Mid-sized feed mills keep asking us for a machine to stand under their pellet mill. The pellets are 4 to 8 mm thick, come out at 70 to 90 °C, and spoil if they're bagged like that. I'd like us to build a counterflow pellet cooler: hot pellets in at the top, room air drawn up through the bed, pellets out at the bottom no more than 5 °C above the room. It has to handle 5 t/h and hold a quarter of an hour's output; the feed weighs about 600 kg/m3. The operator should be able to see the bed and change its depth, and to change the discharge rate without tools. He also needs a cleaning opening of at least 300 by 450 mm.

The customer's airlock sits on top: 250 mm square opening, eight M10 screws on a 300 mm square, no higher than 2.9 m. Below is a trench conveyor with a 270 by 770 mm flange, ten M8 bolts in two rows 242 mm apart, about 70 mm above the floor. Their fan pulls 10,000 m3/h at up to 2 kPa. The bay is 2.4 by 2.2 m and the hoist lifts 1.2 t. There's 400 V three-phase but no compressed air, and their level sensors have a G1 thread. When the machine stops, even in a power cut, the feed must stay in the bin. A stray bolt in the feed must not wreck anything, and the repair should be quick and cheap. The steelwork must carry a brim-full bin with a factor of 1.5 against yield.

Expect 60 a year at a middling price, so cost matters but it isn't a race to the bottom. We're a steel fabrication shop. There's no money for dies or moulds, and we have nothing big enough to machine a frame after it's welded.

---

**Heat, air and bed**

5 t/h is 1.39 kg/s. With a specific heat of about 1.9 kJ/kgK, the pellets carry 2.6 kW per degree. The fan's 2.78 m3/s of air carries 3.3 kW per degree at 20 °C, or 2.8 if it is drawn in at 80 °C. The air can therefore just take all the heat, and in counterflow the last pellets meet fresh room air.

A quarter of an hour's output is 1.25 t, or 2.1 m3. I choose a bin 1.5 m across with 1.13 m from deck to hood flange, which gives 2.19 m2 and 2.48 m3. The bed must also be heavy enough not to lift. At 2 kPa it needs 2,000 / (600 × 9.81) = 0.34 m of depth. I put eight sensor ports at 453 to 964 mm above the deck, in 73 mm steps, so the pellets stay about 7 to 15 minutes. A row ending at 719 mm would limit the bed to about 11.

A round bin would need rolling, and a curved door and panes. A square one has dead corners. I take eight flat sides, made as four quarters that each fold from one sheet and bolt together along four seams. The bin, hood and hopper use 2.66 mm sheet. They have about 13 m2 of it, so the 4.76 mm gauge would add some 210 kg and break the hoist's limit.

The air leaves through a 612 by 178 mm duct at 2.78 / 0.109 = 25 m/s, fast enough to keep dust moving. Under the inlet a split pyramid spreads the feed and lets some through its middle.

**Letting out a little at a time**

The whole floor must discharge evenly. Hinged flaps under ten slots would need twenty bearings in the dust. A plain slide gate doesn't meter: uncovering 21 mm of ten slots 1.31 m long opens 0.275 m2, and at only 0.1 m/s that passes 60 t/h.

So I use three layers. Nine inverted-V ridges carry most of the bed and leave ten 38 mm slots. Under each slot lies a flat scraper, 76.2 by 6.35 mm, and under that a fixed tray 92 mm wide. The scraper draws back 40 mm, pellets drop on the tray, and the return stroke pushes them over its front edge. At 25 strokes a minute, 5 t/h is 5.6 litres a stroke, or 430 mm2 of section in each slot. The stroke opens 21 mm above a 25 mm drop, 525 mm2, so the size is right.

As drawn, the scraper clears ridge and tray by 9.4 mm. That leaves an 8 mm pellet 1.4 mm, within which the welding errors must stay. The slots are 0.5 m2, so a brim-full bin, 1.24 m deep above them, presses on the scrapers with 3.6 kN at most. Drag in the slots takes some of that, and I rate them at 3 kN. A scraper spanning the full 1.31 m, with ends free to turn, would sag about 25 mm under its 300 N and foul the tray. A 25.4 by 50.8 mm spine under all ten, 20 mm off their middle, roughly halves the span and also passes the drive's push to each. I estimate 5 mm of sag in all at that load. It would leave only about 4 mm over the tray, so a freshly filled bin could crush thick pellets there. Further spines must cut the sag, which is then to be measured.

The scraper grid is a welded frame on four 6004 ball bearings, which run as rollers in grooved rails. The tray grid rests on four pins. A handwheel on an M16 screw shifts it by 4 mm in two turns, to trim the trays' front edges to the slots. With 50 mm of travel the trays could set the rate, but they would no longer hold the feed in a power cut. A frequency inverter sets it instead, by the motor's speed. It comes in the box for the plant's cabinet, with a speed knob for the cabinet's door, and the motor's brake gets its own supply.

**Moving the grid, and the stray bolt**

Without compressed air, a cylinder would need its own hydraulic set. A motor and screw would have to reverse at both ends of every stroke. A crank of 20 mm throw gives the stroke, both ends and the return by itself. A limit switch parks it at dead centre, where 20 degrees of overrun move the grid only 1.3 mm.

Friction on both faces of the scrapers, at about 0.5, gives a push of 3 kN, or 60 Nm at the crank. The bought cycloidal gear motor is 1.5 kW at 59:1 and gives 530 Nm, far more than that. In a jam it could push with 530 / 0.02 = 26 kN at mid-stroke, and more near the ends. The link is therefore a rod pinned in a sleeve by a soft 4 mm grooved pin. In double shear, 25 mm2 at about 350 MPa parts near 9 kN, and the rod then slides idle. The spare is one pin. Self-aligning rod ends absorb the errors of the weldments. The motor lies along the frame's end, which keeps the plan within the bay.

**A frame that is never machined**

Two welded side frames with legs of 114.3 mm square tube are joined by bolted end braces and cross members. The top frame and the lower channels bolt in between over 1.52 mm shims, which can be left out or doubled. The lower channels also have slots with 6 mm of travel and jack screws, so the gap between ridges and scrapers is set at assembly. The gap below the scrapers follows from these channels, which carry both lower layers.

Each 108 mm top channel carries half a full bin and about 2 kN of steelwork, 9.3 kN together. Between its heads, 1,656 mm apart, that makes 2.3 kNm, or 78 MPa at an air hole.

**Making and assembling it**

At 60 a year nearly everything is laser-cut and folded sheet, laser-cut plate, or sawn stock sections, welded and painted in mild steel. That asks for one bend radius per gauge, flat facets that meet edge to edge, and vents in closed tubes. Pins, axles, crank and link parts are turned; the crank, link and wrist pin are C45. Panes are routed polycarbonate with oversize holes. Gear motor, inverter, bearings, rod ends, switches, handwheel and fasteners are bought.

The side frames are bolted together with the hopper between them. Then come the lower channels, tray grid, scraper grid and top frame, and the gap under the ridges is levelled. Gear motor, link and guard follow, then the bin panels with their panes and door, and last the hood.

**Check against the brief**

- 5 t/h: to be tested. I estimate 5 t/h with the trays wound in for 8 mm pellets, and more for thinner ones. Wound out by 50 mm they would pass 10, but they couldn't hold the feed there, so any reserve has to come from the motor's speed.
- Within 5 °C of the room: to be tested.
- A quarter of an hour's output: met by volume. At the top sensor port the bed holds 0.964 × 2.19 = 2.11 m3 against 2.1; but at 30 degrees the heap would climb the 0.22 m to the spreader within 0.38 m of the sensor, so the spreader's height has to be worked out, then tested.
- Seeing the bed: met, by two corner windows and one in the door. The corner windows reach from 0.43 to 0.99 m above the deck; at the door's height they would end at 0.85 m, below the top two ports.
- Rate without tools: met, by the inverter's speed knob.
- Bed depth: met over 511 mm, but moving the sensor takes tools and an empty bin, because its nut is inside.
- Cleaning opening: met, 360 by 546 mm.
- Airlock, conveyor and G1 sensor: met. The airlock's seat is at 2.60 m, the outlet flange's underside 68 mm above the floor. The buyer has yet to confirm 185.5 mm between bolts along the conveyor's rows.
- Bay: met, 2.15 by 1.95 m with the door shut. As it opens, the door reaches out to 2.25 m, so it must face along the bay's 2.4 m, which leaves only 50 mm to spare across; whether the handwheel and the drive can be reached there is to be asked of the buyer.
- 1.2 t: about 1,060 kg by estimate, to which the changes named here will add; to be weighed.
- Their fan: the duct suits its flow; the pressure lost in the louvres and the bed has to be worked out for 4 mm pellets, then tested, up to the 0.96 m that a quarter of an hour's output needs.
- 400 V and no compressed air: met.
- Feed stays in when stopped: missed in part. Parked and straight, the scrapers hold the heap at 29 degrees against a repose angle of about 30. With 5 mm of sag that becomes about 40 degrees, so under a full bin feed would run past them. They need more spines against the sag, with the trays parted and carried at each, and more width at their back edges until the loaded heap lies below 30 degrees there. That width narrows the 22 mm between a tray's front edge and the next scraper, where the pellets fall, so both have to be worked out together; parking under a full bin is then to be tested. In front, the trays hold it wherever the crank stops; but 25 mm of drop over 49 mm makes 27 degrees, and over the 45 mm left when they are wound out 29, so a stop with the slots open is to be tested too. Wound out by more than about 5 mm, they would let feed run on after a power cut or a sheared pin with the slots open. A pin through the screw therefore stops them at 4 mm, and the inverter sets the rate, at some extra cost.
- Stray bolt: to be tested, once 9 kN on a single scraper is worked out. The repair costs one pin, behind two guard screws; how quickly the bolt comes out is to be timed. The spare must be the same soft grooved pin; a hardened one would defeat it.
- Factor 1.5 with a full bin: shown only at the top channels, 235 / 78 = 3.0 without the airlock, whose weight the buyer must give. The hood's roof under it and the bin's flat walls have to be worked out, and the smaller joints proved by loading the first frame.
- No dies, and no machining of welded frames: met.
- Price: not costed. The gear motor is larger than the push needs, and a smaller one is the first saving to look at. A plain bolt in the handwheel's place is the next.

One more weakness: the frame's ends and sides stay open above the hopper for air, and a hand could reach the moving grid there. The crank is guarded, but the rest isn't. We must bolt mesh over these openings before the machine leaves us, too fine for fingers to reach the grid; its free area has to be worked out for the fan's flow, and so has its way round the link and the adjusting screw. The door opens without tools, and a hand can reach the grid through the slots 0.4 m below it, so it needs a switch that stops the drive.

The model that follows doesn't have the mesh or the door's switch yet, nor the further spines, the parted trays and the wider scrapers. All of them hold up its release.

design.py (build123d, millimetres) builds the pieces and their assembly, and ends with product, the parts list, where each made piece names the folder of its shop programs. Its other words: bodies: what moves as one, the first standing still; joins: how the copies of a body hold; joints: a tree, each at 0 in the pose drawn; after: joints that move first; holds_by: the pair that keeps a setting, or hand, or load; stops: copies that meet at the end of a range; loops: pins that close a linkage; couples: gears, screws, belts and cables; followers: pushed along until they touch; order: each copy with the way it comes from, and how far; show: about six seconds of the product at work; comes_out: pulls right out; carries: the load of its use; yearly: how many are made in a year; spec: the ratings, loads, sizes and flows of such a product; turn: leaves its place by turning; tolerances: datums, sizes and fits that matter, by piece. Part 1 of 3:

FILE: design.py
"""Counterflow pellet cooler, 2.5 m3, with a sliding grate. The drive is at -x, the door at -y."""
from math import atan2, copysign, cos, degrees, hypot, radians, sin, sqrt, tan

from build123d import *


SHEET, STRIP, SLIM, PLATE, THICK, HEAVY = 2.66, 4.76, 6.35, 9.53, 12.7, 19.05
SHIM = 1.52  # at each end of what is bolted in between the legs; left out or doubled to suit the weldment
BEND_R = {SHEET: 3.2, STRIP: 6.4}
LEG, LEG_WALL, LEG_R = 114.3, 6.35, 8
BRACE, BRACE_WALL, BRACE_R = 88.9, 4, 6
BEAM, BEAM_WALL, BEAM_R = 50.8, 4, 5
BIG_CHANNEL, SMALL_CHANNEL, SLIDE_CHANNEL = (44.45, 107.95, 6.35), (38.1, 57.15, 4.76), (38.1, 57.15, 6.35)  # flange, back, wall
CLEAR = {4: 4.5, 5: 5.5, 6: 6.6, 8: 9, 10: 11, 12: 13.5, 16: 16.5}  # holes for metric bolts
HEAD_ROOM = {8: 15, 10: 18}  # lets a cap screw's head into a tube, so that it clamps one wall only
VENT = 6

# Frame: two welded side frames, bolted together by end braces and cross members; the four legs stand square
FRAME_X, FRAME_Y, DECK_Z, LEG_SHOULDER = 885, 935, 1150, 1105
LEG_X, LEG_Y, LEG_IN_X, LEG_IN_Y = FRAME_X - LEG / 2, FRAME_Y - LEG / 2, FRAME_X - LEG, FRAME_Y - LEG
CAP_ANGLE = degrees(atan2(DECK_Z - LEG_SHOULDER, LEG))
LEG_LENGTH = (DECK_Z + LEG_SHOULDER) / 2 - THICK - STRIP / cos(radians(CAP_ANGLE))
FOOT = 195
BRACE_Z, CROSS_Z, BEAM_X = 515, 805, FRAME_X - BEAM / 2
CROSS_TOP = CROSS_Z + BEAM / 2
BRACE_PLATE, BRACE_BOLTS, CROSS_PLATE, CROSS_BOLTS, LEG_BOLTS = 204, 168, 160, 120, 66
BRACE_LENGTH = 2 * (LEG_IN_Y - PLATE)
NUT_STRIP_EDGE, PLUG = 14, 16  # a tapped strip, plug welded inside each leg, takes the bolts
STRAP_Y, STRAP, STRAP_BOLTS = 265, (100, 170), (54, 100)  # four straps hang the hopper
STRAP_X = BEAM_X - STRAP_BOLTS[0] / 2

# Top frame and ridges
WEB_Y, TOP_LENGTH = 655, 1854
TOP_Z = DECK_Z - STRIP - BIG_CHANNEL[1] / 2
END_BEAM_Z = DECK_Z - STRIP - BEAM / 2
HEAD_Y = WEB_Y + BIG_CHANNEL[0] + PLATE + SHIM
HEAD_PLATE, HEAD_BOLTS = (198, BIG_CHANNEL[1]), (156, 64)
STUB_LENGTH = LEG_IN_Y - HEAD_Y - PLATE
PITCH, RIDGES, AIR_HOLE, AIR_HOLE_Z = 130, 9, 25, 1061
RIDGE_X = [PITCH * (i - (RIDGES - 1) / 2) for i in range(RIDGES)]
SLOT_X = [PITCH * (i - RIDGES / 2) for i in range(RIDGES + 1)]
RIDGE_WIDTH, RIDGE_ANGLE, RIDGE_Z = 92, 60, 1040
LOUVRE, LOUVRE_PITCH, LOUVRES = (110, 2.7), (128, 11), (10, 4)  # air slots, finer than a pellet
END_SLOPE = [(RIDGE_X[-1] + PITCH - RIDGE_WIDTH / 2, RIDGE_Z), (WEB_Y + 2, DECK_Z - STRIP)]
LEDGE_RUN, LEDGE_RISE, LEDGE_GAP = 86, 88, 2  # sheds pellets off the deck

# Lower channels, rails and rollers
LOWER_Y, LOWER_TOP = 720, 970
LOWER_Z, LOWER_LENGTH = LOWER_TOP - BIG_CHANNEL[1] / 2, 2 * (LEG_IN_X - PLATE - SHIM)
HANGER_BOTTOM, HANGER_NOTCH, HANGER_Y, HANGER_BOLTS = 855, (12, 32), 746, 50
JACK, JACK_WIDTH, JACK_Z, JACK_BOLT_Z, JACK_X = (76.2, 47.625, 9.53), 44, 986, 1016, 724
LEVELLING = 6  # travel in the slots in which the lower channels are set
RAIL, RAIL_GROOVE, ROLLER_X, ROLLER_Y = (160, 31.75, 12.7), (14, 3), 386, 736
BEARING = (20, 42, 12)  # ball bearing 6004, sealed on both sides
SEAT, SHOULDER, CLIP_GROOVE, CLIP_WIDTH, CLIP_LAND = 20.01, 25, 19, 1.3, 3  # 20 k6, with a groove to DIN 471
SLIDE_Z = LOWER_TOP + RAIL[2] - RAIL_GROOVE[1] + BEARING[1] / 2
SLIDE_TOP, SLIDE_MID, SLIDE_X = SLIDE_Z + SLIDE_CHANNEL[1] / 2, 21, 697
DRAW_CHANNEL, DRAW_X = (31.75, *SLIDE_CHANNEL[1:]), SLIDE_MID - SLIDE_X
SCRAPER = (76.2, 6.35)  # parked, it lies under its slot and holds the heap on both sides; 9 mm above and below pass a whole pellet
SPINE = (25.4, SLIDE_CHANNEL[1] - SCRAPER[1])  # takes the link's push to each scraper, and halves their span
AXLE, AXLE_LENGTH = 28, ROLLER_Y - BEARING[2] / 2 - WEB_Y - SLIDE_CHANNEL[2]

# Lower grid: as a scraper draws back, pellets drop on its tray, and it pushes them off on its return, 6 t/h of 6 mm pellets in all.
# As drawn, the trays hold the heaps wherever the crank stops. The handwheel only trims them: drawn back by more than about 5 mm, they would let feed run on in a power cut
GRID_X, GRID_Y, GRID_TOP = 700, 649, 965
GRID_Z, GRID_END = GRID_TOP - SMALL_CHANNEL[1] / 2, GRID_X + SMALL_CHANNEL[0]
TRAY_WIDTH, TRAY_DEPTH, TRAY_Z, TRAY_OFFSET = 92, 80, 1013.5, 24
STRINGER, STRINGER_WALL, STRINGER_R = (38.1, 50.8), 3.2, 4.8  # runs under the spine, in line with the adjusting screw; the trays butt on it
PIN_X, PIN_STUD = 445, 28
PIN_BODY, PIN_COLLAR, PIN_LENGTH = 38, 50, 64  # carries and guides the grid
PIN_Z = GRID_TOP - SMALL_CHANNEL[1] - PIN_BODY / 2
ADJUST, ADJUST_PITCH, SCREW_SEAT = 4, 2, 50
BASE_X, BASE_FOOT, BASE_HEAD = FRAME_X - BEAM + 8, 200, 50
SCREW_COLLAR, SCREW_THREAD, SCREW_STUD, SCREW_JOURNAL, LOCK_SCREW = (25, 72), 42, 36, 15.96, 30
SET_COLLAR, END_PLAY = (28, 12), 0.4  # collar to DIN 705 B: it and the screw's shoulder take the thrust either way
WHEEL, WHEEL_RIM, WHEEL_HEIGHT, WHEEL_HUB, WHEEL_SEAT = 160, 18, 40, 32, (14, 20)  # handwheel to DIN 950
SPRING_PIN, HUB_PIN, STOP_PIN = 4, 28, 22
HUB_PINS_AT = (HEAVY + END_PLAY + SET_COLLAR[1] / 2, SCREW_STUD + WHEEL_SEAT[1] / 2)
STOP_PINS_AT = (GRID_END - ADJUST - SPRING_PIN / 2 - BASE_X, GRID_END + HEAVY + SPRING_PIN / 2 - BASE_X)  # the seat meets one at each end
SCREW_LONG = 10 - STOP_PINS_AT[0]

# Hopper: half widths in x and y, and height, of its inner face
HOPPER_RIM, HOPPER_NECK, HOPPER_MOUTH = (780, 800, 770), (85, 330, 105), (105, 350, 73)
HOPPER_LIP, OUTLET, OUTLET_BOLTS = 825, (270, 770), (242, 742)

# Drive: 25 strokes a minute of twice the throw. It is drawn parked, at the crank's dead centre, where 20 degrees of overrun move the grid 1.3 mm
AXIS_X, SHELF_Z, CENTRE_HEIGHT, NOSE_Y = -1055, 873, 140, -25
AXIS_Z = SHELF_Z + CENTRE_HEIGHT
BRACKET_X, BRACKET_Y, BRACKET_FRONT, BRACKET_R, BACK_LAP = -1222, -22, -282, 55, 10
BACK_X, UPRIGHT_BACK = -FRAME_X - THICK, BRACKET_Y + THICK
ARCH_R, ARCH_Z, ARCH_BOTTOM, GUSSET_HEIGHT = 78, 1006, 940, 112
BACK_BOLTS_Y = (-40, -80, -250)
EARTH_X, EARTH_Z = -1175, 900  # the frame's earth screw, on a face masked from paint
FEET_X, FEET_Y, FEET_THICK = 125, (-100, -217), 19
SHAFT, SHAFT_LENGTH, KEY, KEY_SEAT = 35, 46, (10, 8, 36), 5  # reducer shaft 35 k6, key to DIN 6885
KEY_AT = SHAFT_LENGTH - 1 - KEY[2] / 2
MOTOR_AT, MOTOR_FLANGE, MOTOR_BOLTS, EYES = 250, 250, 152, ((105, 120), (373, 95))  # eye bolts: along and above the axis
THROW, ECCENTRIC, ECCENTRIC_WIDTH, ECCENTRIC_Y, BORE_DEPTH = 20, 100, 54, -21, 44
HUB, HUB_LENGTH, HUB_GAP = 58, 18, 4  # runs true in the guard's back, which shuts the arch
SET_SCREW_AT, SET_SCREW, PIN_STEP = 30, 12, 5
LUG, LUG_END, LUG_Y = (41.275, SPINE[0]), 22, ECCENTRIC_Y + ECCENTRIC_WIDTH
LINK_Y, SPINE_Y, CRANK_X = LUG_Y + PIN_STEP, LUG_Y - LUG[1] / 2, AXIS_X + THROW
# Link: a rod pinned in a sleeve, between two rod ends. A jam shears the soft pin at 9 kN, and the rod then slides idle through the whole stroke
# The pin stands upright and is grooved over its length: three raised crests, which aren't drawn, hold it in rod and sleeve
EYE, EYE_WIDTH, EYE_RING, EYE_REACH = 50, 18, (35, 25), 77  # rod end to ISO 12240-4, series K, bore 20; the ring's sphere and width
LINK_THREAD, LINK_PITCH, LINK_NUT, LINK_SCREWED, LINK_RUN_OUT = 20, 1.5, (30, 10), 27, 3
ROD, SLEEVE, SLEEVE_FLOOR, ROD_IN, ROD_FREE, SHEAR_PIN, SHEAR_PIN_AT = 19.96, 30, 5, 45, 2 * THROW + 1, 4, 22
ROD_LENGTH, SLEEVE_LENGTH = ROD_FREE - LINK_RUN_OUT + ROD_IN, ROD_IN + ROD_FREE + SLEEVE_FLOOR
LINK_STUD, SLEEVE_AT = LINK_SCREWED + LINK_NUT[1] + LINK_RUN_OUT, EYE_REACH + LINK_NUT[1] + ROD_FREE + SLEEVE_LENGTH
LINK = SLEEVE_AT + LINK_RUN_OUT + LINK_NUT[1] + EYE_REACH
WRIST_X = CRANK_X + sqrt(LINK**2 - (AXIS_Z - SLIDE_Z) ** 2)
WRIST_COLLAR, WRIST_STUD, SOCKET, SOCKET_PILOT = 31, 49, (10, 8), (10.2, 11)  # a key in the socket holds the pin against its nut
SWITCH, SWITCH_X, SWITCH_SCREWS = (40, 50, 30), -941, 28
SWITCH_TRAVEL, OVERTRAVEL = 3, 3  # the eccentric presses the plunger so far, and so much is left
SWITCH_PLATE, SLOT_BOLTS, SWITCH_SHIFT = (90, 50), 66, 3  # the slots set the trip, by half the overtravel at most
GUARD_X, GUARD_TOP, GUARD_DEPTH, GUARD_HEIGHT, GUARD_FLANGE = (-1132, -826), 1088, 79, 150, 40
GUARD_SCREWS, GUARD_SCREW_Z, GUARD_Y = (-1060, -930), 912, UPRIGHT_BACK + SHEET
GUARD_BACK_X, LINK_SLOT, CABLE_HOLE = (-1145, -822), (60, 24), 12  # the slot's height, and its reach past the link's axis: the lock nut passes at any levelling

# Bin: four bolted panels
# The sealant in its seams, under the hood and along the ledges isn't drawn
BIN, CORNER, BIN_TOP, FLANGE, BOLT_LINE = 750, 168, 2280, 42, 22
FACE, WALL_Z = BIN - CORNER, DECK_Z + STRIP
WALL_HEIGHT, MID_Z = BIN_TOP - STRIP - WALL_Z, (DECK_Z + BIN_TOP) / 2
SEAM_Z = [MID_Z + 128 * i for i in range(-4, 5)]
TOP_PITCH = 171
TOP_BOLTS = [(TOP_PITCH * i, -BIN - BOLT_LINE) for i in range(-3, 4)] + [(-BIN + CORNER / 2 - BOLT_LINE / sqrt(2),) * 2]
FOOT_BOLTS = TOP_BOLTS[:7:2]
PANE, GASKET, GASKET_FITTED = 5, 2.4, 1.6  # closed-cell silicone sponge, squeezed by a third
# Windows: opening, pane, and the spacing of the screws across, along, and from end to end
CORNER_WINDOW = ((126, 563), (180, 617), (152, 105, 590))
DOOR_WINDOW = ((125, 440), (205, 520), (160, 90, 472))
WINDOW_Z = 1860  # middle of the corner windows, which show the bed at every port
PORT, DISC, DISC_SCREW_R, PORT_PITCH = 34, 62, 23.5, 146  # the ports pass a G1 thread
PORTS = [(x, z + PORT_PITCH * i) for x, z in ((-494, 1603), (-410, 1603 + PORT_PITCH / 2)) for i in range(4)]
G1, G1_PITCH, G1_LENGTH = 33.25, 2.309, 22

# Door
DOOR_X, DOOR = -24, (436, 622)
DOORWAY = (360, 546)
RIM, RIM_WALL, RIM_R = 19.05, 1.6, 2
SEAL, SEAL_FITTED, SEAL_MARGIN, SEAL_WIDTH = 6, 4, 8, 10  # the same sponge; the latch's back nut limits its squeeze
TAB, LATCH_X = (68, 46), DOOR[0] / 2 + 52
POST, CUP, KNUCKLE, HINGE_PIN, HINGE_SPACING, DOOR_SWING = 17, 19, 22, 10, 386, 149.6
HINGE_X, HINGE_Y = DOOR_X - DOOR[0] / 2 - CUP / 2, -BIN - STRIP - POST / 2
HINGE_Z = [MID_Z + s * HINGE_SPACING / 2 for s in (-1, 1)]

# Hood
EAVE_Z, ROOF_Z, ROOF = BIN_TOP + STRIP, 2582, 425
SLOPE_LENGTH, SLOPE = hypot(BIN - ROOF, ROOF_Z - EAVE_Z), atan2(ROOF_Z - EAVE_Z, BIN - ROOF)
DUCT, DUCT_Z, DUCT_X, DUCT_FLANGE, DUCT_BOLTS = (612, 178), 2394, -783, (710, 250), (668, 218)
INLET, INLET_FLANGE, INLET_BOLTS = 250, 340, 300  # seat for the plant's airlock, without which air would pass the bed by
CRADLE, CRADLE_Z, SPREADER, SPREADER_HEIGHT, SPREADER_GAP = (460, 50), 2335, 150, 130, 30
SPREADER_BOLTS, SPREADER_SHIFT, SPREADER_RIM = (30, 90), 30, 20

X, Y, Z = Vector(1, 0, 0), Vector(0, 1, 0), Vector(0, 0, 1)
UP = (Align.CENTER, Align.CENTER, Align.MIN)
DOWN = (Align.CENTER, Align.CENTER, Align.MAX)
NARROW_FACE = Plane((-BIN + CORNER / 2, -BIN + CORNER / 2, WINDOW_Z), x_dir=X - Y, z_dir=-X - Y)
WIDE_FACE = Plane((0, -BIN, 0), x_dir=X, z_dir=-Y)
SEAMS = [Plane(Vector(x, y) + out.normalized() * BOLT_LINE, x_dir=Z, z_dir=into) for x, y, out, into in ((-BIN, -FACE, -X - Y, X - Y), (FACE, -BIN, X - Y, -X - Y))]


# Features that many pieces share

def grid(dx, dy, nx=2, ny=2):
    return [(dx * (i - (nx - 1) / 2), dy * (j - (ny - 1) / 2)) for i in range(nx) for j in range(ny)]


def window_screws(window):
    across, pitch, ends = window[2]
    return grid(across, pitch, 2, 5) + grid(0, ends, 1, 2)


def disc_screws(x=0, y=0):
    return [(x + DISC_SCREW_R * cos(radians(a)), y + DISC_SCREW_R * sin(radians(a))) for a in (90, 210, 330)]


def drill(plane, points, d, depth=None):
    """Holes in the part being built: right through, or to a depth on either side of the plane."""
    with Locations(plane), Locations(*points):
        Cylinder(d / 2, 2 * (depth or BIN), mode=Mode.SUBTRACT)


def flat(outline, t, holes=(), d=0):
    """A plate on z = 0: a rectangle (width, height) or a list of corners, with holes of one size."""
    with BuildPart() as p:
        with BuildSketch():
            Polygon(*outline, align=None) if len(outline) > 2 else Rectangle(*outline)
            if holes:
                with Locations(*holes):
                    Circle(d / 2, mode=Mode.SUBTRACT)
        extrude(amount=t, dir=Z)
    return p.part


def trapezoid(base, top, height):
    return [(-base, 0), (base, 0), (top, height), (-top, height)]


def folded(path, spans, t=SHEET):
    """Sheet bent about lines along z. The metal lies left of the path; spans: from and to in z at each corner."""
    corners = [Vector(*c) for c in path]
    ways = [(b - a).normalized() for a, b in zip(corners, corners[1:])]
    turns = [0] + [degrees(atan2(a.cross(b).Z, a.dot(b))) for a, b in zip(ways, ways[1:])] + [0]
    radii = [BEND_R[t] + t if turn > 0 else -BEND_R[t] for turn in turns]
    setbacks = [r * tan(radians(turn / 2)) for r, turn in zip(radii, turns)]

    def span(i, j, distance):
        share = distance / (corners[j] - corners[i]).length
        return [a + share * (b - a) for a, b in zip(spans[i], spans[j])]

    with BuildPart() as p:
        for i, way in enumerate(ways):
            left, start, end = Z.cross(way), corners[i] + way * setbacks[i], corners[i + 1] - way * setbacks[i + 1]
            first, last, length = span(i, i + 1, setbacks[i]), span(i + 1, i, setbacks[i + 1]), (end - start).length
            with BuildSketch(Plane(start, x_dir=way, z_dir=-left)):
                Polygon((0, first[0]), (length, last[0]), (length, last[1]), (0, first[1]), align=None)
            extrude(amount=-t)
            if turns[i + 1]:
                lows, highs = zip(last, spans[i + 1], span(i + 1, i + 2, setbacks[i + 1]))
                with BuildSketch(Plane(end, x_dir=left, z_dir=way)):
                    Polygon((0, max(lows)), (t, max(lows)), (t, min(highs)), (0, min(highs)), align=None)
                revolve(axis=Axis(end + left * radii[i + 1], Z * turns[i + 1]), revolution_arc=abs(turns[i + 1]))
    return p.part


def about(*halves):
    return [(-h, h) for h in halves]


def tube(size, wall, r, length):
    """Square tube along z, about its middle."""
    with BuildPart() as p:
        with BuildSketch():
            RectangleRounded(size, size, r)
            RectangleRounded(size - 2 * wall, size - 2 * wall, r - wall, mode=Mode.SUBTRACT)
        extrude(amount=length / 2, both=True)
    return p.part


def channel(section, length):
    """Channel along y, about its middle: the back at x = 0, the flanges toward +x."""
    flange, height, wall = section
    with BuildPart() as p:
        with BuildSketch(Plane.XZ):
            Rectangle(flange, height, align=(Align.MIN, Align.CENTER))
            with Locations((wall, 0)):
                Rectangle(flange, height - 2 * wall, align=(Align.MIN, Align.CENTER), mode=Mode.SUBTRACT)
        extrude(amount=length / 2, both=True)
    return p.part


def revolved(profile):
    """A round piece about z, from the (diameter, z) corners of its outside, bottom to top."""
    with BuildPart() as p:
        with BuildSketch(Plane.XZ):
            Polygon((0, profile[0][1]), *[(d / 2, z) for d, z in profile], (0, profile[-1][1]), align=None)
        revolve(axis=Axis.Z)
    return p.part


def journal(z, width):
    """Corners of a bearing seat with its shoulder at z and a circlip groove."""
    groove, end = z + width, z + width + CLIP_WIDTH + CLIP_LAND
    return [(SHOULDER, z), (SEAT, z), (SEAT, groove), (CLIP_GROOVE, groove), (CLIP_GROOVE, groove + CLIP_WIDTH),
            (SEAT, groove + CLIP_WIDTH), (SEAT, end - 1), (SEAT - 2, end)]


def stud(length, d=16):
    """Corners of a threaded stud below z = 0."""
    return [(d - 3, -length), (d, 1.5 - length), (d, 0)]


def framed(size, opening, t, holes=(), d=0):
    """A rectangular flange or seal."""
    with BuildPart() as p:
        add(flat(size, t, holes, d))
        Box(*opening, t, align=UP, mode=Mode.SUBTRACT)
    return p.part


# Frame

LEG_HOLES = [(x, z + dz - THICK) for z, bolts in ((BRACE_Z, BRACE_BOLTS), (CROSS_Z, CROSS_BOLTS)) for x, dz in grid(LEG_BOLTS, bolts)]
PLUG_HOLES = [(0, z - THICK) for z in (BRACE_Z, CROSS_Z)]


def make_leg():
    with BuildPart() as p:
        with Locations((0, 0, DECK_Z / 2)):
            add(tube(LEG, LEG_WALL, LEG_R, DECK_Z))
        split(bisect_by=Plane((0, 0, LEG_LENGTH), z_dir=Z - Y * tan(radians(CAP_ANGLE))), keep=Keep.BOTTOM)
        drill(Plane.XZ.offset(-LEG / 2), LEG_HOLES, CLEAR[10], LEG_WALL + 1)
        drill(Plane.XZ.offset(-LEG / 2), PLUG_HOLES, PLUG, LEG_WALL + 1)
    return p.part


def make_nut_strip():
    half, low, high = LEG_BOLTS / 2 + NUT_STRIP_EDGE, min(LEG_HOLES)[1] - NUT_STRIP_EDGE, max(LEG_HOLES)[1] + NUT_STRIP_EDGE
    return flat([(-half, low), (half, low), (half, high), (-half, high)], THICK, LEG_HOLES, 10)  # tapped M10


def make_leg_cap():
    return flat((LEG - 2, LEG / cos(radians(CAP_ANGLE)) - 4), STRIP)


def make_foot_plate():
    return flat((FOOT, FOOT), THICK)


def make_side_brace():
    with BuildPart() as p:
        add(tube(BRACE, BRACE_WALL, BRACE_R, 2 * LEG_IN_X))
        drill(Plane.XZ.offset(BRACE / 2), [(0, 0)], VENT, BRACE_WALL + 1)  # vent underneath
    return p.part


def make_head_stub():
    return tube(LEG, LEG_WALL, LEG_R, STUB_LENGTH)


def make_head_plate(t=PLATE):
    with BuildPart() as p:
        add(flat(HEAD_PLATE, t, grid(*HEAD_BOLTS), CLEAR[12]))
        drill(Plane.XY, [(0, 0)], CLEAR[10])  # vents the stub
    return p.part


def make_head_shim():
    return make_head_plate(SHIM)

def make_hanger():
    top, (notch_y, notch_z) = DECK_Z - LEG, HANGER_NOTCH
    outline = [(HEAD_Y + PLATE, HANGER_BOTTOM), (LEG_IN_Y - notch_y, HANGER_BOTTOM), (LEG_IN_Y - notch_y, HANGER_BOTTOM + notch_z),
               (LEG_IN_Y, HANGER_BOTTOM + notch_z), (LEG_IN_Y, top), (HEAD_Y + PLATE, top)]
    holes = [(0, LOWER_Z - HANGER_BOLTS / 2), (0, LOWER_Z + HANGER_BOLTS / 2), (0, JACK_BOLT_Z)]
    return flat([(y - HANGER_Y, z - LOWER_Z) for y, z in outline], PLATE, [(y, z - LOWER_Z) for y, z in holes], CLEAR[10])


def make_end_brace():
    return tube(BRACE, BRACE_WALL, BRACE_R, BRACE_LENGTH)


def make_brace_plate():
    return flat((LEG - 6, BRACE_PLATE), PLATE, grid(LEG_BOLTS, BRACE_BOLTS) + [(0, 0)], CLEAR[10])  # the middle hole vents the brace


CROSS_HOLES = [s * STRAP_Y + e * STRAP_BOLTS[1] / 2 for s in (-1, 1) for e in (-1, 1)]

def make_cross_member():
    with BuildPart() as p:
        add(tube(BEAM, BEAM_WALL, BEAM_R, BRACE_LENGTH))
        drill(Plane.XZ, [(0, y) for y in CROSS_HOLES], CLEAR[8])
        drill(Plane.XZ.offset(-BEAM / 2), [(0, y) for y in CROSS_HOLES], HEAD_ROOM[8], BEAM_WALL + 1)
    return p.part


def make_cross_plate():
    return flat((LEG, CROSS_PLATE), PLATE, grid(LEG_BOLTS, CROSS_BOLTS), CLEAR[10])


def make_strap():
    return flat(STRAP, STRIP, grid(*STRAP_BOLTS), CLEAR[8] + 1)


# Hopper

def hopper_sheet(own, other, lip=()):
    """Rim, slope and flared skirt; own and other pick x or y from the hopper's sizes."""
    levels = [HOPPER_MOUTH, HOPPER_NECK, HOPPER_RIM, (*HOPPER_RIM[:2], CROSS_TOP)]
    path = [(-level[own], level[2]) for level in levels] + list(lip)
    return folded(path, about(*[level[other] for level in levels], HOPPER_RIM[other]))


def make_hopper_side():
    return hopper_sheet(1, 0)


def make_hopper_end():
    with BuildPart() as p:
        add(hopper_sheet(0, 1, [(-HOPPER_LIP, CROSS_TOP)]))
        drill(Plane.XZ.offset(-CROSS_TOP), [(STRAP_BOLTS[0] - BEAM_X, y) for y in CROSS_HOLES], CLEAR[8] + 1, SHEET + 1)
    return p.part


def make_outlet_flange():
    holes = grid(OUTLET_BOLTS[0], OUTLET_BOLTS[1] / 4, 2, 5)
    return framed(OUTLET, [2 * h - 10 for h in HOPPER_MOUTH[:2]], STRIP, holes, CLEAR[8])


# Top frame

def make_top_channel():
    with BuildPart() as p:
        add(channel(BIG_CHANNEL, TOP_LENGTH))
        drill(Plane.YZ, [(x, AIR_HOLE_Z - TOP_Z) for x in RIDGE_X], AIR_HOLE)
    return p.part


def make_end_beam():
    with BuildPart() as p:
        add(tube(BEAM, BEAM_WALL, BEAM_R, 2 * WEB_Y))
        drill(Plane.YZ, [(0, y) for y in BACK_BOLTS_Y], CLEAR[10])
        drill(Plane.YZ.offset(BEAM / 2), [(0, y) for y in BACK_BOLTS_Y], HEAD_ROOM[10], BEAM_WALL + 1)
    return p.part


def make_ridge():
    half, angle = RIDGE_WIDTH / 2, radians(RIDGE_ANGLE)
    with BuildPart() as p:
        add(folded([(half, 0), (0, half * tan(angle)), (-half, 0)], about(WEB_Y, WEB_Y, WEB_Y)))
        for s in (-1, 1):
            flank = Plane((s * half * 0.6, half * 0.4 * tan(angle)), x_dir=Z, z_dir=(s * sin(angle), cos(angle), 0))
            with Locations(flank), GridLocations(*LOUVRE_PITCH, *LOUVRES):
                Box(*LOUVRE, 4 * SHEET, mode=Mode.SUBTRACT)
    return p.part


END_SLOPE_WAY = Vector(END_SLOPE[1][0] - END_SLOPE[0][0], 0, END_SLOPE[1][1] - END_SLOPE[0][1])


def make_end_slope():
    return flat(trapezoid(WEB_Y, WEB_Y, END_SLOPE_WAY.length), SHEET)


def deck(holes=(), reach=None):
    edge, mitre, face = BIN + FLANGE, BIN - CORNER / 2 + FLANGE / sqrt(2), FACE + FLANGE * tan(radians(22.5))
    end = [(WEB_Y, -WEB_Y), (mitre, -mitre), (face, -edge)] + ([(face, -reach)] if reach else [])
    return flat([(-x, y) for x, y in end] + end[::-1], STRIP, holes, CLEAR[8] + 1)


def make_deck_side():
    return deck()


def make_deck_end():
    """It laps on to the end beam, and with it makes a flat girder against the drive's push."""
    return deck(FOOT_BOLTS, BEAM_X)


def make_ledge_slope():
    """Its ends meet its neighbours, then follow the bin's narrow faces."""
    length = hypot(LEDGE_RUN, LEDGE_RISE)
    corner = (BIN + FACE) / 2 - SHEET - LEDGE_GAP
    foot = WEB_Y + LEDGE_GAP
    end = [(foot - 1, 0), (corner - 1, (corner - foot) * length / LEDGE_RUN), (2 * corner - foot - LEDGE_RUN - 1, length)]
    return flat(end + [(-x, y) for x, y in reversed(end)], SHEET)


# Lower channels and grids

def make_lower_channel():
    with BuildPart() as p:
        add(channel(BIG_CHANNEL, LOWER_LENGTH))
        drill(Plane.YZ, [(s * PIN_X, PIN_Z - LOWER_Z) for s in (-1, 1)], CLEAR[16])
        drill(Plane.XY.offset(BIG_CHANNEL[1] / 2), [(HANGER_Y - LOWER_Y, s * JACK_X) for s in (-1, 1)], CLEAR[10], BIG_CHANNEL[2] + 1)
    return p.part


def make_channel_end(t=PLATE):
    with BuildPart() as p:
        with BuildSketch():
            Rectangle(2 * (HANGER_Y - LOWER_Y), BIG_CHANNEL[1])
            with Locations(*grid(0, HANGER_BOLTS, 1, 2)):
                SlotCenterToCenter(LEVELLING, CLEAR[10], rotation=90, mode=Mode.SUBTRACT)
        extrude(amount=t)
    return p.part


def make_channel_shim():
    return make_channel_end(SHIM)


def make_rail():
    with BuildPart() as p:
        Box(*RAIL, align=UP)
        with Locations((0, 0, RAIL[2])):
            Box(RAIL[0], *RAIL_GROOVE, align=DOWN, mode=Mode.SUBTRACT)  # guides the roller
    return p.part


def make_jack_lug():
    reach, height, wall = JACK
    with BuildPart() as p:
        with BuildSketch():
            Polygon((0, 0), (reach, 0), (reach, wall), (wall, wall), (wall, height), (0, height), align=None)
        extrude(amount=JACK_WIDTH / 2, both=True)
        drill(Plane.YZ, [(JACK_BOLT_Z - JACK_Z, 0)], CLEAR[10])
        drill(Plane.XZ, [(LEG_IN_X - JACK_X, 0)], 10)  # tapped M10
    return p.part


PIN_SHOULDER = LOWER_Y - GRID_Y - SMALL_CHANNEL[0] - 1.5
GRID_PIN = stud(PIN_STUD) + [(PIN_COLLAR, 0), (PIN_COLLAR, PIN_SHOULDER), (PIN_BODY, PIN_SHOULDER), (PIN_BODY, PIN_LENGTH - 1), (PIN_BODY - 2, PIN_LENGTH)]


def make_grid_pin():
    return revolved(GRID_PIN)


def make_grid_side():
    return channel(SMALL_CHANNEL, 2 * GRID_END)


def make_grid_end():
    with BuildPart() as p:
        add(channel(SMALL_CHANNEL, 2 * GRID_Y))
        drill(Plane.YZ, [(SPINE_Y, 0)], VENT)  # vents the stringer
    return p.part


def make_stringer():
    with BuildPart() as p:
        with BuildSketch():
            RectangleRounded(*STRINGER, STRINGER_R)
            offset(amount=-STRINGER_WALL, mode=Mode.SUBTRACT)
        extrude(amount=GRID_X, both=True)
    return p.part


def tray(length):
    half = TRAY_WIDTH / 2
    return folded([(half, -TRAY_DEPTH), (half, 0), (-half, 0), (-half, -TRAY_DEPTH)], [(0, length)] * 4)


def make_tray():
    return tray(GRID_Y + SPINE_Y - STRINGER[0] / 2)


def make_short_tray():
    return tray(GRID_Y - SPINE_Y - STRINGER[0] / 2)


def make_screw_seat():
    return flat((SCREW_SEAT, SMALL_CHANNEL[1]), HEAVY, [(0, 0)], 16)  # tapped M16


def adjuster_blank():
    side = [(BASE_FOOT / 2, CROSS_TOP - GRID_Z), (BASE_HEAD / 2, -BASE_HEAD / 2), (BASE_HEAD / 2, BASE_HEAD / 2)]
    with BuildPart() as p:
        with BuildSketch():
            Polygon(*side, *[(-x, y) for x, y in reversed(side)], align=None)
            SlotCenterToCenter(LEVELLING, CLEAR[16], rotation=90, mode=Mode.SUBTRACT)
        extrude(amount=HEAVY)
    return p.part


def make_adjuster_base():
    with BuildPart() as p:
        add(adjuster_blank())
        drill(Plane.YZ.offset(-BASE_HEAD / 2), [(0, HEAVY / 2)], 8, BASE_HEAD / 2)  # tapped M8 for the lock screw
    return p.part


ADJUSTING_SCREW = [(13, -SCREW_LONG), (16, 1.5 - SCREW_LONG), (16, -SCREW_COLLAR[1]), (SCREW_COLLAR[0], -SCREW_COLLAR[1]), (SCREW_COLLAR[0], 0), (SCREW_JOURNAL, 0),
                   (SCREW_JOURNAL, SCREW_STUD), (WHEEL_SEAT[0] - 0.03, SCREW_STUD), (WHEEL_SEAT[0] - 0.03, SCREW_STUD + WHEEL_SEAT[1])]


def make_adjusting_screw():
    with BuildPart() as p:
        add(revolved(ADJUSTING_SCREW))
        drill(Plane.YZ, [(0, z) for z in HUB_PINS_AT + STOP_PINS_AT], SPRING_PIN)
    return p.part


def make_slide_side():
    return channel(SLIDE_CHANNEL, 2 * (SLIDE_X + DRAW_CHANNEL[2]))


def make_slide_end():
    return channel(DRAW_CHANNEL, 2 * WEB_Y)


def make_scraper():
    with BuildPart() as p:
        Box(*SCRAPER, 2 * WEB_Y)
    return p.part


def make_spine():
    with BuildPart() as p:
        Box(*SPINE, 2 * SLIDE_X)
    return p.part


STUB_AXLE = [(AXLE, 0), (AXLE, AXLE_LENGTH - 2), (SHOULDER, AXLE_LENGTH - 2)] + journal(AXLE_LENGTH, BEARING[2])


def make_stub_axle():
    return revolved(STUB_AXLE)


# Drive

def make_back_plate():
    bottom = CROSS_TOP - BACK_LAP
    outline = [(BRACKET_FRONT, bottom), (UPRIGHT_BACK, bottom), (UPRIGHT_BACK, DECK_Z), (BRACKET_FRONT, DECK_Z)]
    return flat([(y, z - AXIS_Z) for y, z in outline], THICK, [(y, END_BEAM_Z - AXIS_Z) for y in BACK_BOLTS_Y], 10)  # tapped M10


SWITCH_HOLES, SLOTS = grid(SWITCH_SCREWS, 0, 2, 1), grid(SLOT_BOLTS, 0, 2, 1)
GUARD_HOLES = [(x - AXIS_X, GUARD_SCREW_Z - AXIS_Z) for x in GUARD_SCREWS]


def make_upright_plate():
    with BuildPart() as p:
        with BuildSketch() as outline:
            with Locations((BRACKET_X - AXIS_X, CROSS_TOP - AXIS_Z)):
                Rectangle(BACK_X - BRACKET_X, DECK_Z - CROSS_TOP, align=Align.MIN)
            fillet(outline.vertices().group_by(Axis.Y)[-1].sort_by(Axis.X)[0], BRACKET_R)
            with Locations((0, ARCH_Z - AXIS_Z)):
                Circle(ARCH_R, mode=Mode.SUBTRACT)
                Rectangle(2 * ARCH_R, ARCH_Z - ARCH_BOTTOM, align=(Align.CENTER, Align.MAX), mode=Mode.SUBTRACT)
        extrude(amount=THICK)
        drill(Plane.XY, GUARD_HOLES + [(SWITCH_X - AXIS_X, z) for z, _ in SLOTS], 6)  # tapped M6
        drill(Plane.XY, [(EARTH_X - AXIS_X, EARTH_Z - AXIS_Z)], 8)  # tapped M8
    return p.part


def make_switch_plate():
    with BuildPart() as p:
        add(flat(SWITCH_PLATE, SLIM, SWITCH_HOLES, 5))  # tapped M5
        with BuildSketch(), Locations(*SLOTS):
            SlotCenterToCenter(SWITCH_SHIFT, CLEAR[6], rotation=90)
        extrude(amount=SLIM, mode=Mode.SUBTRACT)
    return p.part


FEET = [(s * FEET_X, y) for s in (-1, 1) for y in FEET_Y]


def make_shelf():
    left, right = BRACKET_X - AXIS_X, BACK_X - AXIS_X
    return flat([(left, BRACKET_FRONT), (right, BRACKET_FRONT), (right, BRACKET_Y), (left, BRACKET_Y)], PLATE, FEET, CLEAR[12] + 0.5)


def make_gusset():
    length = BRACKET_Y - BRACKET_FRONT
    return flat([(0, 0), (length, 0), (length, 3), (0, GUSSET_HEIGHT)], PLATE)


ECCENTRIC_BLOCK = [(ECCENTRIC, 0), (ECCENTRIC, ECCENTRIC_WIDTH), (SHOULDER, ECCENTRIC_WIDTH)] + journal(ECCENTRIC_WIDTH + PIN_STEP, EYE_RING[1])
KEYWAY_END = SHAFT / 2 + KEY[1] - KEY_SEAT + 0.3


def make_eccentric():
    """The crank pin is on the z axis; the hub, with the bore for the reducer's shaft, lies a throw toward -x."""
    with BuildPart() as p:
        add(revolved(ECCENTRIC_BLOCK))
        Cylinder(ECCENTRIC, HUB_LENGTH, align=UP, mode=Mode.SUBTRACT)
        with Locations((-THROW, 0)):
            Cylinder(HUB / 2, HUB_LENGTH, align=UP)
        with BuildSketch():
            with Locations((-THROW, 0)):
                Circle(SHAFT / 2)
            with Locations((KEYWAY_END / 2 - THROW, 0)):
                SlotCenterToCenter(KEYWAY_END, KEY[0])  # a blind keyway ends round, as the cutter leaves it
        extrude(amount=BORE_DEPTH, mode=Mode.SUBTRACT)
        drill(Plane.YZ.offset(-ECCENTRIC / 2), [(0, SET_SCREW_AT)], 8, ECCENTRIC / 2 - THROW)  # tapped M8
    return p.part


LINK_ROD = stud(LINK_STUD, LINK_THREAD) + [(ROD, 0), (ROD, ROD_LENGTH - 1), (ROD - 2, ROD_LENGTH)]
LINK_SLEEVE = stud(LINK_STUD, LINK_THREAD) + [(SLEEVE, 0), (SLEEVE, SLEEVE_LENGTH - 1), (SLEEVE - 2, SLEEVE_LENGTH)]
ROD_PIN_AT, SLEEVE_PIN_AT = ROD_LENGTH - ROD_IN + SHEAR_PIN_AT, SLEEVE_LENGTH - SHEAR_PIN_AT


def make_link_rod():
    with BuildPart() as p:
        add(revolved(LINK_ROD))
        drill(Plane.YZ, [(0, ROD_PIN_AT)], SHEAR_PIN)
    return p.part


def make_link_sleeve():
    with BuildPart() as p:
        add(revolved(LINK_SLEEVE))
        drill(Plane.XY.offset(SLEEVE_LENGTH), [(0, 0)], LINK_THREAD, SLEEVE_LENGTH - SLEEVE_FLOOR)
        drill(Plane.YZ, [(0, SLEEVE_PIN_AT)], SHEAR_PIN)
    return p.part


LUG_ROOT = DRAW_X - DRAW_CHANNEL[2] - WRIST_X


def make_wrist_lug():
    """Flat bar along z, with its hole at the origin."""
    with BuildPart() as p:
        with Locations((0, 0, -LUG_END)):
            Box(*LUG[::-1], LUG_END + LUG_ROOT, align=UP)
        drill(Plane.YZ, [(0, 0)], CLEAR[16])
    return p.part


WRIST_PIN = stud(WRIST_STUD) + [(WRIST_COLLAR, 0), (WRIST_COLLAR, PIN_STEP - 1.5), (SHOULDER, PIN_STEP - 1.5)] + journal(PIN_STEP, EYE_RING[1])


def make_wrist_pin():
    end = Plane.XY.offset(WRIST_PIN[-1][1])
    with BuildPart() as p:
        add(revolved(WRIST_PIN))
        drill(end, [(0, 0)], *SOCKET_PILOT)
        with Locations(end):
            add(hexagon(SOCKET[0], -SOCKET[1]), mode=Mode.SUBTRACT)
    return p.part


def make_guard_back():
    """Shuts the arch round the hub, then turns out as the guard's far end. Its origin is on the shaft's axis, its z is up."""
    left, right = [x - AXIS_X for x in GUARD_BACK_X]
    low, high = GUARD_TOP - GUARD_HEIGHT - GUARD_FLANGE - AXIS_Z, GUARD_TOP + SHEET - AXIS_Z
    link_y, link_z = LINK_Y + EYE_RING[1] / 2 - GUARD_Y, (SLIDE_Z - AXIS_Z) * right / LINK
    with BuildPart() as p:
        add(folded([(right, GUARD_DEPTH + SHEET), (right, 0), (left, 0)], [(low, high)] * 3))
        drill(Plane.XZ, [(0, 0)], HUB + 2 * HUB_GAP)
        drill(Plane.XZ, GUARD_HOLES, CLEAR[6])
        with Locations((SWITCH_X - AXIS_X, 0)):
            Box(SWITCH_PLATE[1] + 2 * SWITCH_SHIFT, 4 * SHEET, SWITCH_PLATE[0] + 2 * SWITCH_SHIFT, mode=Mode.SUBTRACT)
        with BuildSketch(Plane.YZ.offset(right)):
            with Locations((link_y - LINK_SLOT[1], link_z)):
                RectangleRounded(GUARD_DEPTH, LINK_SLOT[0], 10, align=(Align.MIN, Align.CENTER))
            with Locations((GUARD_DEPTH / 3, 20 - GUARD_HEIGHT / 2)):
                Circle(CABLE_HOLE / 2)
        extrude(amount=SHEET, mode=Mode.SUBTRACT)
    return p.part

def make_guard():
    with BuildPart() as p:
        add(folded([(0, 0), (GUARD_DEPTH, 0), (GUARD_DEPTH, -GUARD_HEIGHT), (0, -GUARD_HEIGHT), (0, -GUARD_HEIGHT - GUARD_FLANGE)], [GUARD_X] * 5))
        drill(Plane.YZ, [(GUARD_SCREW_Z - GUARD_TOP, x) for x in GUARD_SCREWS], CLEAR[6], SHEET + 1)
    return p.part


def make_guard_end():
    back, bottom = GUARD_DEPTH + SHEET, -GUARD_HEIGHT - SHEET
    return flat([(1, SHEET), (1, bottom), (back, bottom), (back, SHEET)], SHEET)

# Bin

def make_plain_panel():
    """A narrow and a wide face between two seam flanges, about the bin's axis; four of them chase each other round."""
    start, end = [seam.origin + seam.z_dir * SHEET for seam in SEAMS]
    first, last = (-X - Y).normalized(), (X - Y).normalized()
    path = [start + first * (FLANGE - BOLT_LINE), start - first * BOLT_LINE, (-FACE, -BIN), (FACE - SHEET * sqrt(2), -BIN), end + last * (FLANGE - BOLT_LINE)]
    with BuildPart() as p:
        add(folded(path, [(WALL_Z, WALL_Z + WALL_HEIGHT)] * 5))
        for seam in SEAMS:
            drill(seam, [(z, 0) for z in SEAM_Z], CLEAR[8] + 1, SHEET + 1)
    return p.part


def make_window_panel():
    with BuildPart() as p:
        add(make_plain_panel())
        with BuildSketch(NARROW_FACE):
            SlotOverall(*CORNER_WINDOW[0][::-1], rotation=90)
        extrude(amount=-SHEET, mode=Mode.SUBTRACT)
        drill(NARROW_FACE, window_screws(CORNER_WINDOW), CLEAR[5], SHEET + 1)
    return p.part


def make_door_panel():
    with BuildPart() as p:
        add(make_window_panel())
        with BuildSketch(WIDE_FACE):
            with Locations((DOOR_X, MID_Z)):
                RectangleRounded(*DOORWAY, 10)
        extrude(amount=-SHEET, mode=Mode.SUBTRACT)
        drill(WIDE_FACE, PORTS, PORT, SHEET + 1)
        drill(WIDE_FACE, [hole for port in PORTS for hole in disc_screws(*port)], CLEAR[4], SHEET + 1)
        drill(WIDE_FACE, [(DOOR_X + LATCH_X, MID_Z)], CLEAR[8], SHEET + 1)
    return p.part


def flange_strip(holes=()):
    """Follows one panel from seam to seam."""
    side, inner, outer = FLANGE / sqrt(2), BIN - SHEET, BIN + FLANGE
    face_in, face_out = FACE - SHEET * tan(radians(22.5)), FACE + FLANGE * tan(radians(22.5))
    outline = [(-BIN + SHEET / sqrt(2), -FACE + SHEET / sqrt(2)), (-BIN - side, -FACE - side), (-face_out, -outer), (face_out, -outer),
               (FACE + side, -BIN - side), (FACE - SHEET, -inner), (-face_in, -inner)]
    return flat(outline, STRIP, holes, CLEAR[8] + 1)


def make_top_strip():
    return flange_strip(TOP_BOLTS)


def make_foot_strip():
    return flange_strip(FOOT_BOLTS)


def make_sill_strip():
    return flange_strip()


def pane(window, t, opening=False):
    with BuildPart() as p:
        with BuildSketch():
            SlotOverall(*window[1][::-1], rotation=90)
            if opening:
                SlotOverall(*window[0][::-1], rotation=90, mode=Mode.SUBTRACT)
        extrude(amount=t)
        drill(Plane.XY, window_screws(window), 7)  # room for the plastic to grow
    return p.part


def make_corner_pane():
    return pane(CORNER_WINDOW, PANE)


def make_corner_gasket():
    return pane(CORNER_WINDOW, GASKET, opening=True)


def make_blanking_disc():
    with BuildPart() as p:
        Cylinder(DISC / 2, SHEET, align=UP)
        drill(Plane.XY, disc_screws(), CLEAR[4])
    return p.part


# Door

def make_door_leaf():
    with BuildPart() as p:
        with BuildSketch():
            Rectangle(*DOOR)
            with Locations((DOOR[0] / 2, 0)):
                Rectangle(*TAB, align=(Align.MIN, Align.CENTER))
            with Locations((LATCH_X, 0)):
                SlotCenterToCenter(3, CLEAR[8] + 0.5, mode=Mode.SUBTRACT)
            SlotOverall(*DOOR_WINDOW[0][::-1], rotation=90, mode=Mode.SUBTRACT)
        extrude(amount=STRIP)
        drill(Plane.XY, window_screws(DOOR_WINDOW), CLEAR[5])
    return p.part


def rim(length):
    """Square tube, mitred at both ends; the long side is +x."""
    with BuildPart() as p:
        add(tube(RIM, RIM_WALL, RIM_R, length))
        for s in (-1, 1):
            split(bisect_by=Plane((0, 0, s * (length - RIM) / 2), z_dir=Z * s - X), keep=Keep.BOTTOM)
    return p.part


def make_rim_stile():
    return rim(DOOR[1])


def make_rim_rail():
    return rim(DOOR[0])


def make_door_pane():
    return pane(DOOR_WINDOW, PANE)


def make_door_gasket():
    return pane(DOOR_WINDOW, GASKET, opening=True)


def make_door_seal():
    return framed([s - 2 * SEAL_MARGIN for s in DOOR], [s - 2 * (SEAL_MARGIN + SEAL_WIDTH) for s in DOOR], SEAL)


def make_hinge_pad():
    return flat((KNUCKLE + 4, KNUCKLE), STRIP)


HINGE_POST = [(POST, -KNUCKLE), (POST, 0), (HINGE_PIN - 0.3, 0), (HINGE_PIN - 0.3, KNUCKLE - 3), (HINGE_PIN - 2.3, KNUCKLE - 2)]
HINGE_CUP = [(CUP, 0), (CUP, KNUCKLE - 1), (CUP - 2, KNUCKLE)]


def make_hinge_post():
    return revolved(HINGE_POST)


def make_hinge_cup():
    with BuildPart() as p:
        add(revolved(HINGE_CUP))
        drill(Plane.XY, [(0, 0)], HINGE_PIN)
    return p.part


# Hood

def make_hood_top():
    rise = ROOF_Z - EAVE_Z
    with BuildPart() as p:
        add(folded([(-BIN, 0), (-ROOF, rise), (ROOF, rise), (BIN, 0)], about(FACE, ROOF, ROOF, FACE)))
        with Locations((0, rise)):
            Box(INLET, 4 * SHEET, INLET, mode=Mode.SUBTRACT)
    return p.part


def make_hood_end():
    return flat(trapezoid(FACE, ROOF, SLOPE_LENGTH), SHEET)


def make_hood_outlet():
    with BuildPart() as p:
        add(make_hood_end())
        with Locations((0, (DUCT_Z - EAVE_Z - SHEET * cos(SLOPE)) / sin(SLOPE))):
            Box(DUCT[0], (DUCT[1] - SHEET) / sin(SLOPE), SHEET, align=(Align.CENTER, Align.MIN, Align.MIN), mode=Mode.SUBTRACT)
    return p.part


FACET_WAY = Vector(BIN - CORNER / 2 - ROOF, BIN - CORNER / 2 - ROOF, ROOF_Z - EAVE_Z)


def make_hood_corner():
    return flat([(-CORNER / sqrt(2), 0), (CORNER / sqrt(2), 0), (0, FACET_WAY.length)], SHEET)


def duct_reach(height):
    """From the duct's flange to the hood's slope, at a height above the duct's floor."""
    return (DUCT_Z + height - EAVE_Z) / tan(SLOPE) - SHEET / sin(SLOPE) - BIN - DUCT_X


def make_duct_side():
    return flat([(0, 0), (duct_reach(0), 0), (duct_reach(DUCT[1]), DUCT[1]), (0, DUCT[1])], SHEET)


def make_duct_top():
    return flat(trapezoid(*[DUCT[0] / 2 + SHEET] * 2, duct_reach(DUCT[1])), SHEET)


def make_duct_floor():
    return flat(trapezoid(*[DUCT[0] / 2 + SHEET] * 2, duct_reach(-SHEET)), SHEET)


def make_duct_flange():
    return framed(DUCT_FLANGE, DUCT, STRIP, grid(DUCT_BOLTS[0] / 4, DUCT_BOLTS[1], 5, 2), CLEAR[10])


def make_inlet_flange():
    holes = [hole for hole in grid(INLET_BOLTS / 2, INLET_BOLTS / 2, 3, 3) if any(hole)]
    return framed((INLET_FLANGE, INLET_FLANGE), (INLET, INLET), THICK, holes, 10)  # tapped M10


SPREADER_X = [s * (SPREADER_GAP / 2 + x) for s in (-1, 1) for x in SPREADER_BOLTS]


def make_spreader_cradle():
    half, height = CRADLE[0] / 2, ROOF_Z - CRADLE_Z
    with BuildPart() as p:
        add(folded([(half, height), (half, 0), (-half, 0), (-half, height)], about(*[CRADLE[1] / 2] * 4), STRIP))
        with BuildSketch(Plane.XZ):
            with Locations(*[(x, 0) for x in SPREADER_X]):
                SlotCenterToCenter(SPREADER_SHIFT, CLEAR[8])
        extrude(amount=STRIP, mode=Mode.SUBTRACT)
    return p.part


def make_spreader_half():
    """Half a pyramid, folded along its hip, which is the z axis."""
    hip = hypot(SPREADER, SPREADER_HEIGHT)
    drop, along, wing = SPREADER * SPREADER_HEIGHT / hip, SPREADER_HEIGHT**2 / hip, 0.9
    spans = [(f * along, hip + f * (along - hip)) for f in (wing, 0, wing)]
    return folded([(-wing * SPREADER, -wing * drop), (0, 0), (wing * SPREADER, -wing * drop)], spans)


def make_spreader_foot():
    """An arrow: a bar for the bolts and a rim under each slope, open between them so that no feed stays."""
    edge, inner, bar = SPREADER + 4, SPREADER + 4 - SPREADER_RIM, SPREADER_RIM * 0.6
    side = [(0, bar), (inner - bar, bar), (0, inner), (0, edge)]
    return flat([(x, -y) for x, y in side] + [(edge, 0)] + side[::-1], PLATE, [(x, 0) for x in SPREADER_BOLTS], 8)  # tapped M8


# Bought parts

HEXAGON = {6: (10, 4, 5.2), 8: (13, 5.3, 6.8), 10: (16, 6.4, 8.4), 12: (18, 7.5, 10.8), 16: (24, 10, 14.8)}  # flats, head, nut
FLANGE_NUT, EYE_THREAD = (18, 8), 33


def hexagon(flats, height, bore=0):
    with BuildPart() as p:
        with BuildSketch():
            RegularPolygon(flats / 2, 6, major_radius=False)
            if bore:
                Circle(bore / 2, mode=Mode.SUBTRACT)
        extrude(amount=height)
    return p.part


def ring(bore, outside, height):
    with BuildPart() as p:
        Cylinder(outside / 2, height, align=UP)
        Hole(bore / 2)
    return p.part


def make_bolt(d, length):
    with BuildPart() as p:
        add(hexagon(*HEXAGON[d][:2]))
        Cylinder(d / 2, length, align=DOWN)
    return p.part


def make_nut(d):
    return hexagon(HEXAGON[d][0], HEXAGON[d][2], d)


def make_insert_nut(d):
    """With a nylon ring that locks it."""
    flats, body, height = {4: (7, 3.2, 5), 5: (8, 4.7, 6.2), 12: (18, 10.8, 14.4), 16: (24, 14.8, 19.6)}[d]
    with BuildPart() as p:
        add(hexagon(flats, body))
        add(revolved([(0.94 * flats, body), (0.8 * flats, height)]))
        Hole(d / 2)
    return p.part


def make_flange_nut(bore=8):
    """M8, with a serrated flange that spans a wide hole and locks."""
    with BuildPart() as p:
        add(hexagon(HEXAGON[8][0], FLANGE_NUT[1]))
        add(revolved([(FLANGE_NUT[0], 0), (FLANGE_NUT[0], 1.2), (12, 2.4)]))
        if bore:
            Hole(bore / 2)
    return p.part


def make_flange_bolt(length):
    with BuildPart() as p:
        add(make_flange_nut(0))
        Cylinder(4, length, align=DOWN)
    return p.part


def make_spring_pin(length):
    return revolved([(SPRING_PIN, -length / 2), (SPRING_PIN, length / 2)])


def make_set_collar():
    with BuildPart() as p:
        add(ring(16, *SET_COLLAR))
        drill(Plane.YZ, [(0, SET_COLLAR[1] / 2)], SPRING_PIN)
    return p.part


def make_rod_end():
    """The housing about its bore, with the shank toward +x."""
    with BuildPart() as p:
        Cylinder(EYE / 2, EYE_WIDTH)
        with Locations(Plane.YZ):
            add(revolved([(EYE_WIDTH - 2, 20), (27.5, 36), (27.5, EYE_REACH - LINK_NUT[1])]))
        with Locations(Plane.YZ.offset(EYE_REACH - LINK_NUT[1])):
            add(hexagon(*LINK_NUT))
        Sphere(EYE_RING[0] / 2 + 0.1, mode=Mode.SUBTRACT)
        drill(Plane.YZ.offset(EYE_REACH), [(0, 0)], LINK_THREAD, EYE_THREAD)
    return p.part


def make_link_inner_ring():
    """The rod end's inner ring, a ball with flat ends."""
    with BuildPart() as p:
        Sphere(EYE_RING[0] / 2)
        Box(EYE, EYE, EYE_RING[1], mode=Mode.INTERSECT)
        Hole(BEARING[0] / 2)
    return p.part


def make_pan_screw(d, length):
    head, height = {4: (8, 3.1), 5: (9.5, 3.7)}[d]
    with BuildPart() as p:
        add(revolved([(d, -length), (d, 0), (head, 0), (head, height * 0.45), (head * 0.6, height)]))
        with Locations((0, 0, height)), PolarLocations(0, 2, angular_range=180):
            Box(d, d / 5, height, mode=Mode.SUBTRACT)
    return p.part


def make_cap_screw(d, length):
    head, key = {8: (13, 6), 10: (16, 8)}[d]
    with BuildPart() as p:
        add(revolved([(d, -length), (d, 0), (head, 0), (head, d)]))
        with Locations((0, 0, d / 2)):
            add(hexagon(key, d), mode=Mode.SUBTRACT)
    return p.part


def make_set_screw():
    with BuildPart() as p:
        Cylinder(4, SET_SCREW, align=DOWN)
        add(hexagon(4, -4.7), mode=Mode.SUBTRACT)
    return p.part


def wings():
    with BuildPart() as p:
        Cone(8, 6.4, 10.4, align=UP)
        with BuildSketch(Plane.XZ):
            Polygon((-7, 3.7), (7, 3.7), (20, 18.4), (13.6, 20.8), (5, 10.4), (-5, 10.4), (-13.6, 20.8), (-20, 18.4), align=None)
        extrude(amount=1.6, both=True)
    return p.part


def make_wing_nut():
    with BuildPart() as p:
        add(wings())
        Hole(4)
    return p.part


def make_wing_screw():
    with BuildPart() as p:
        add(wings())
        Cylinder(4, LOCK_SCREW, align=DOWN)
    return p.part
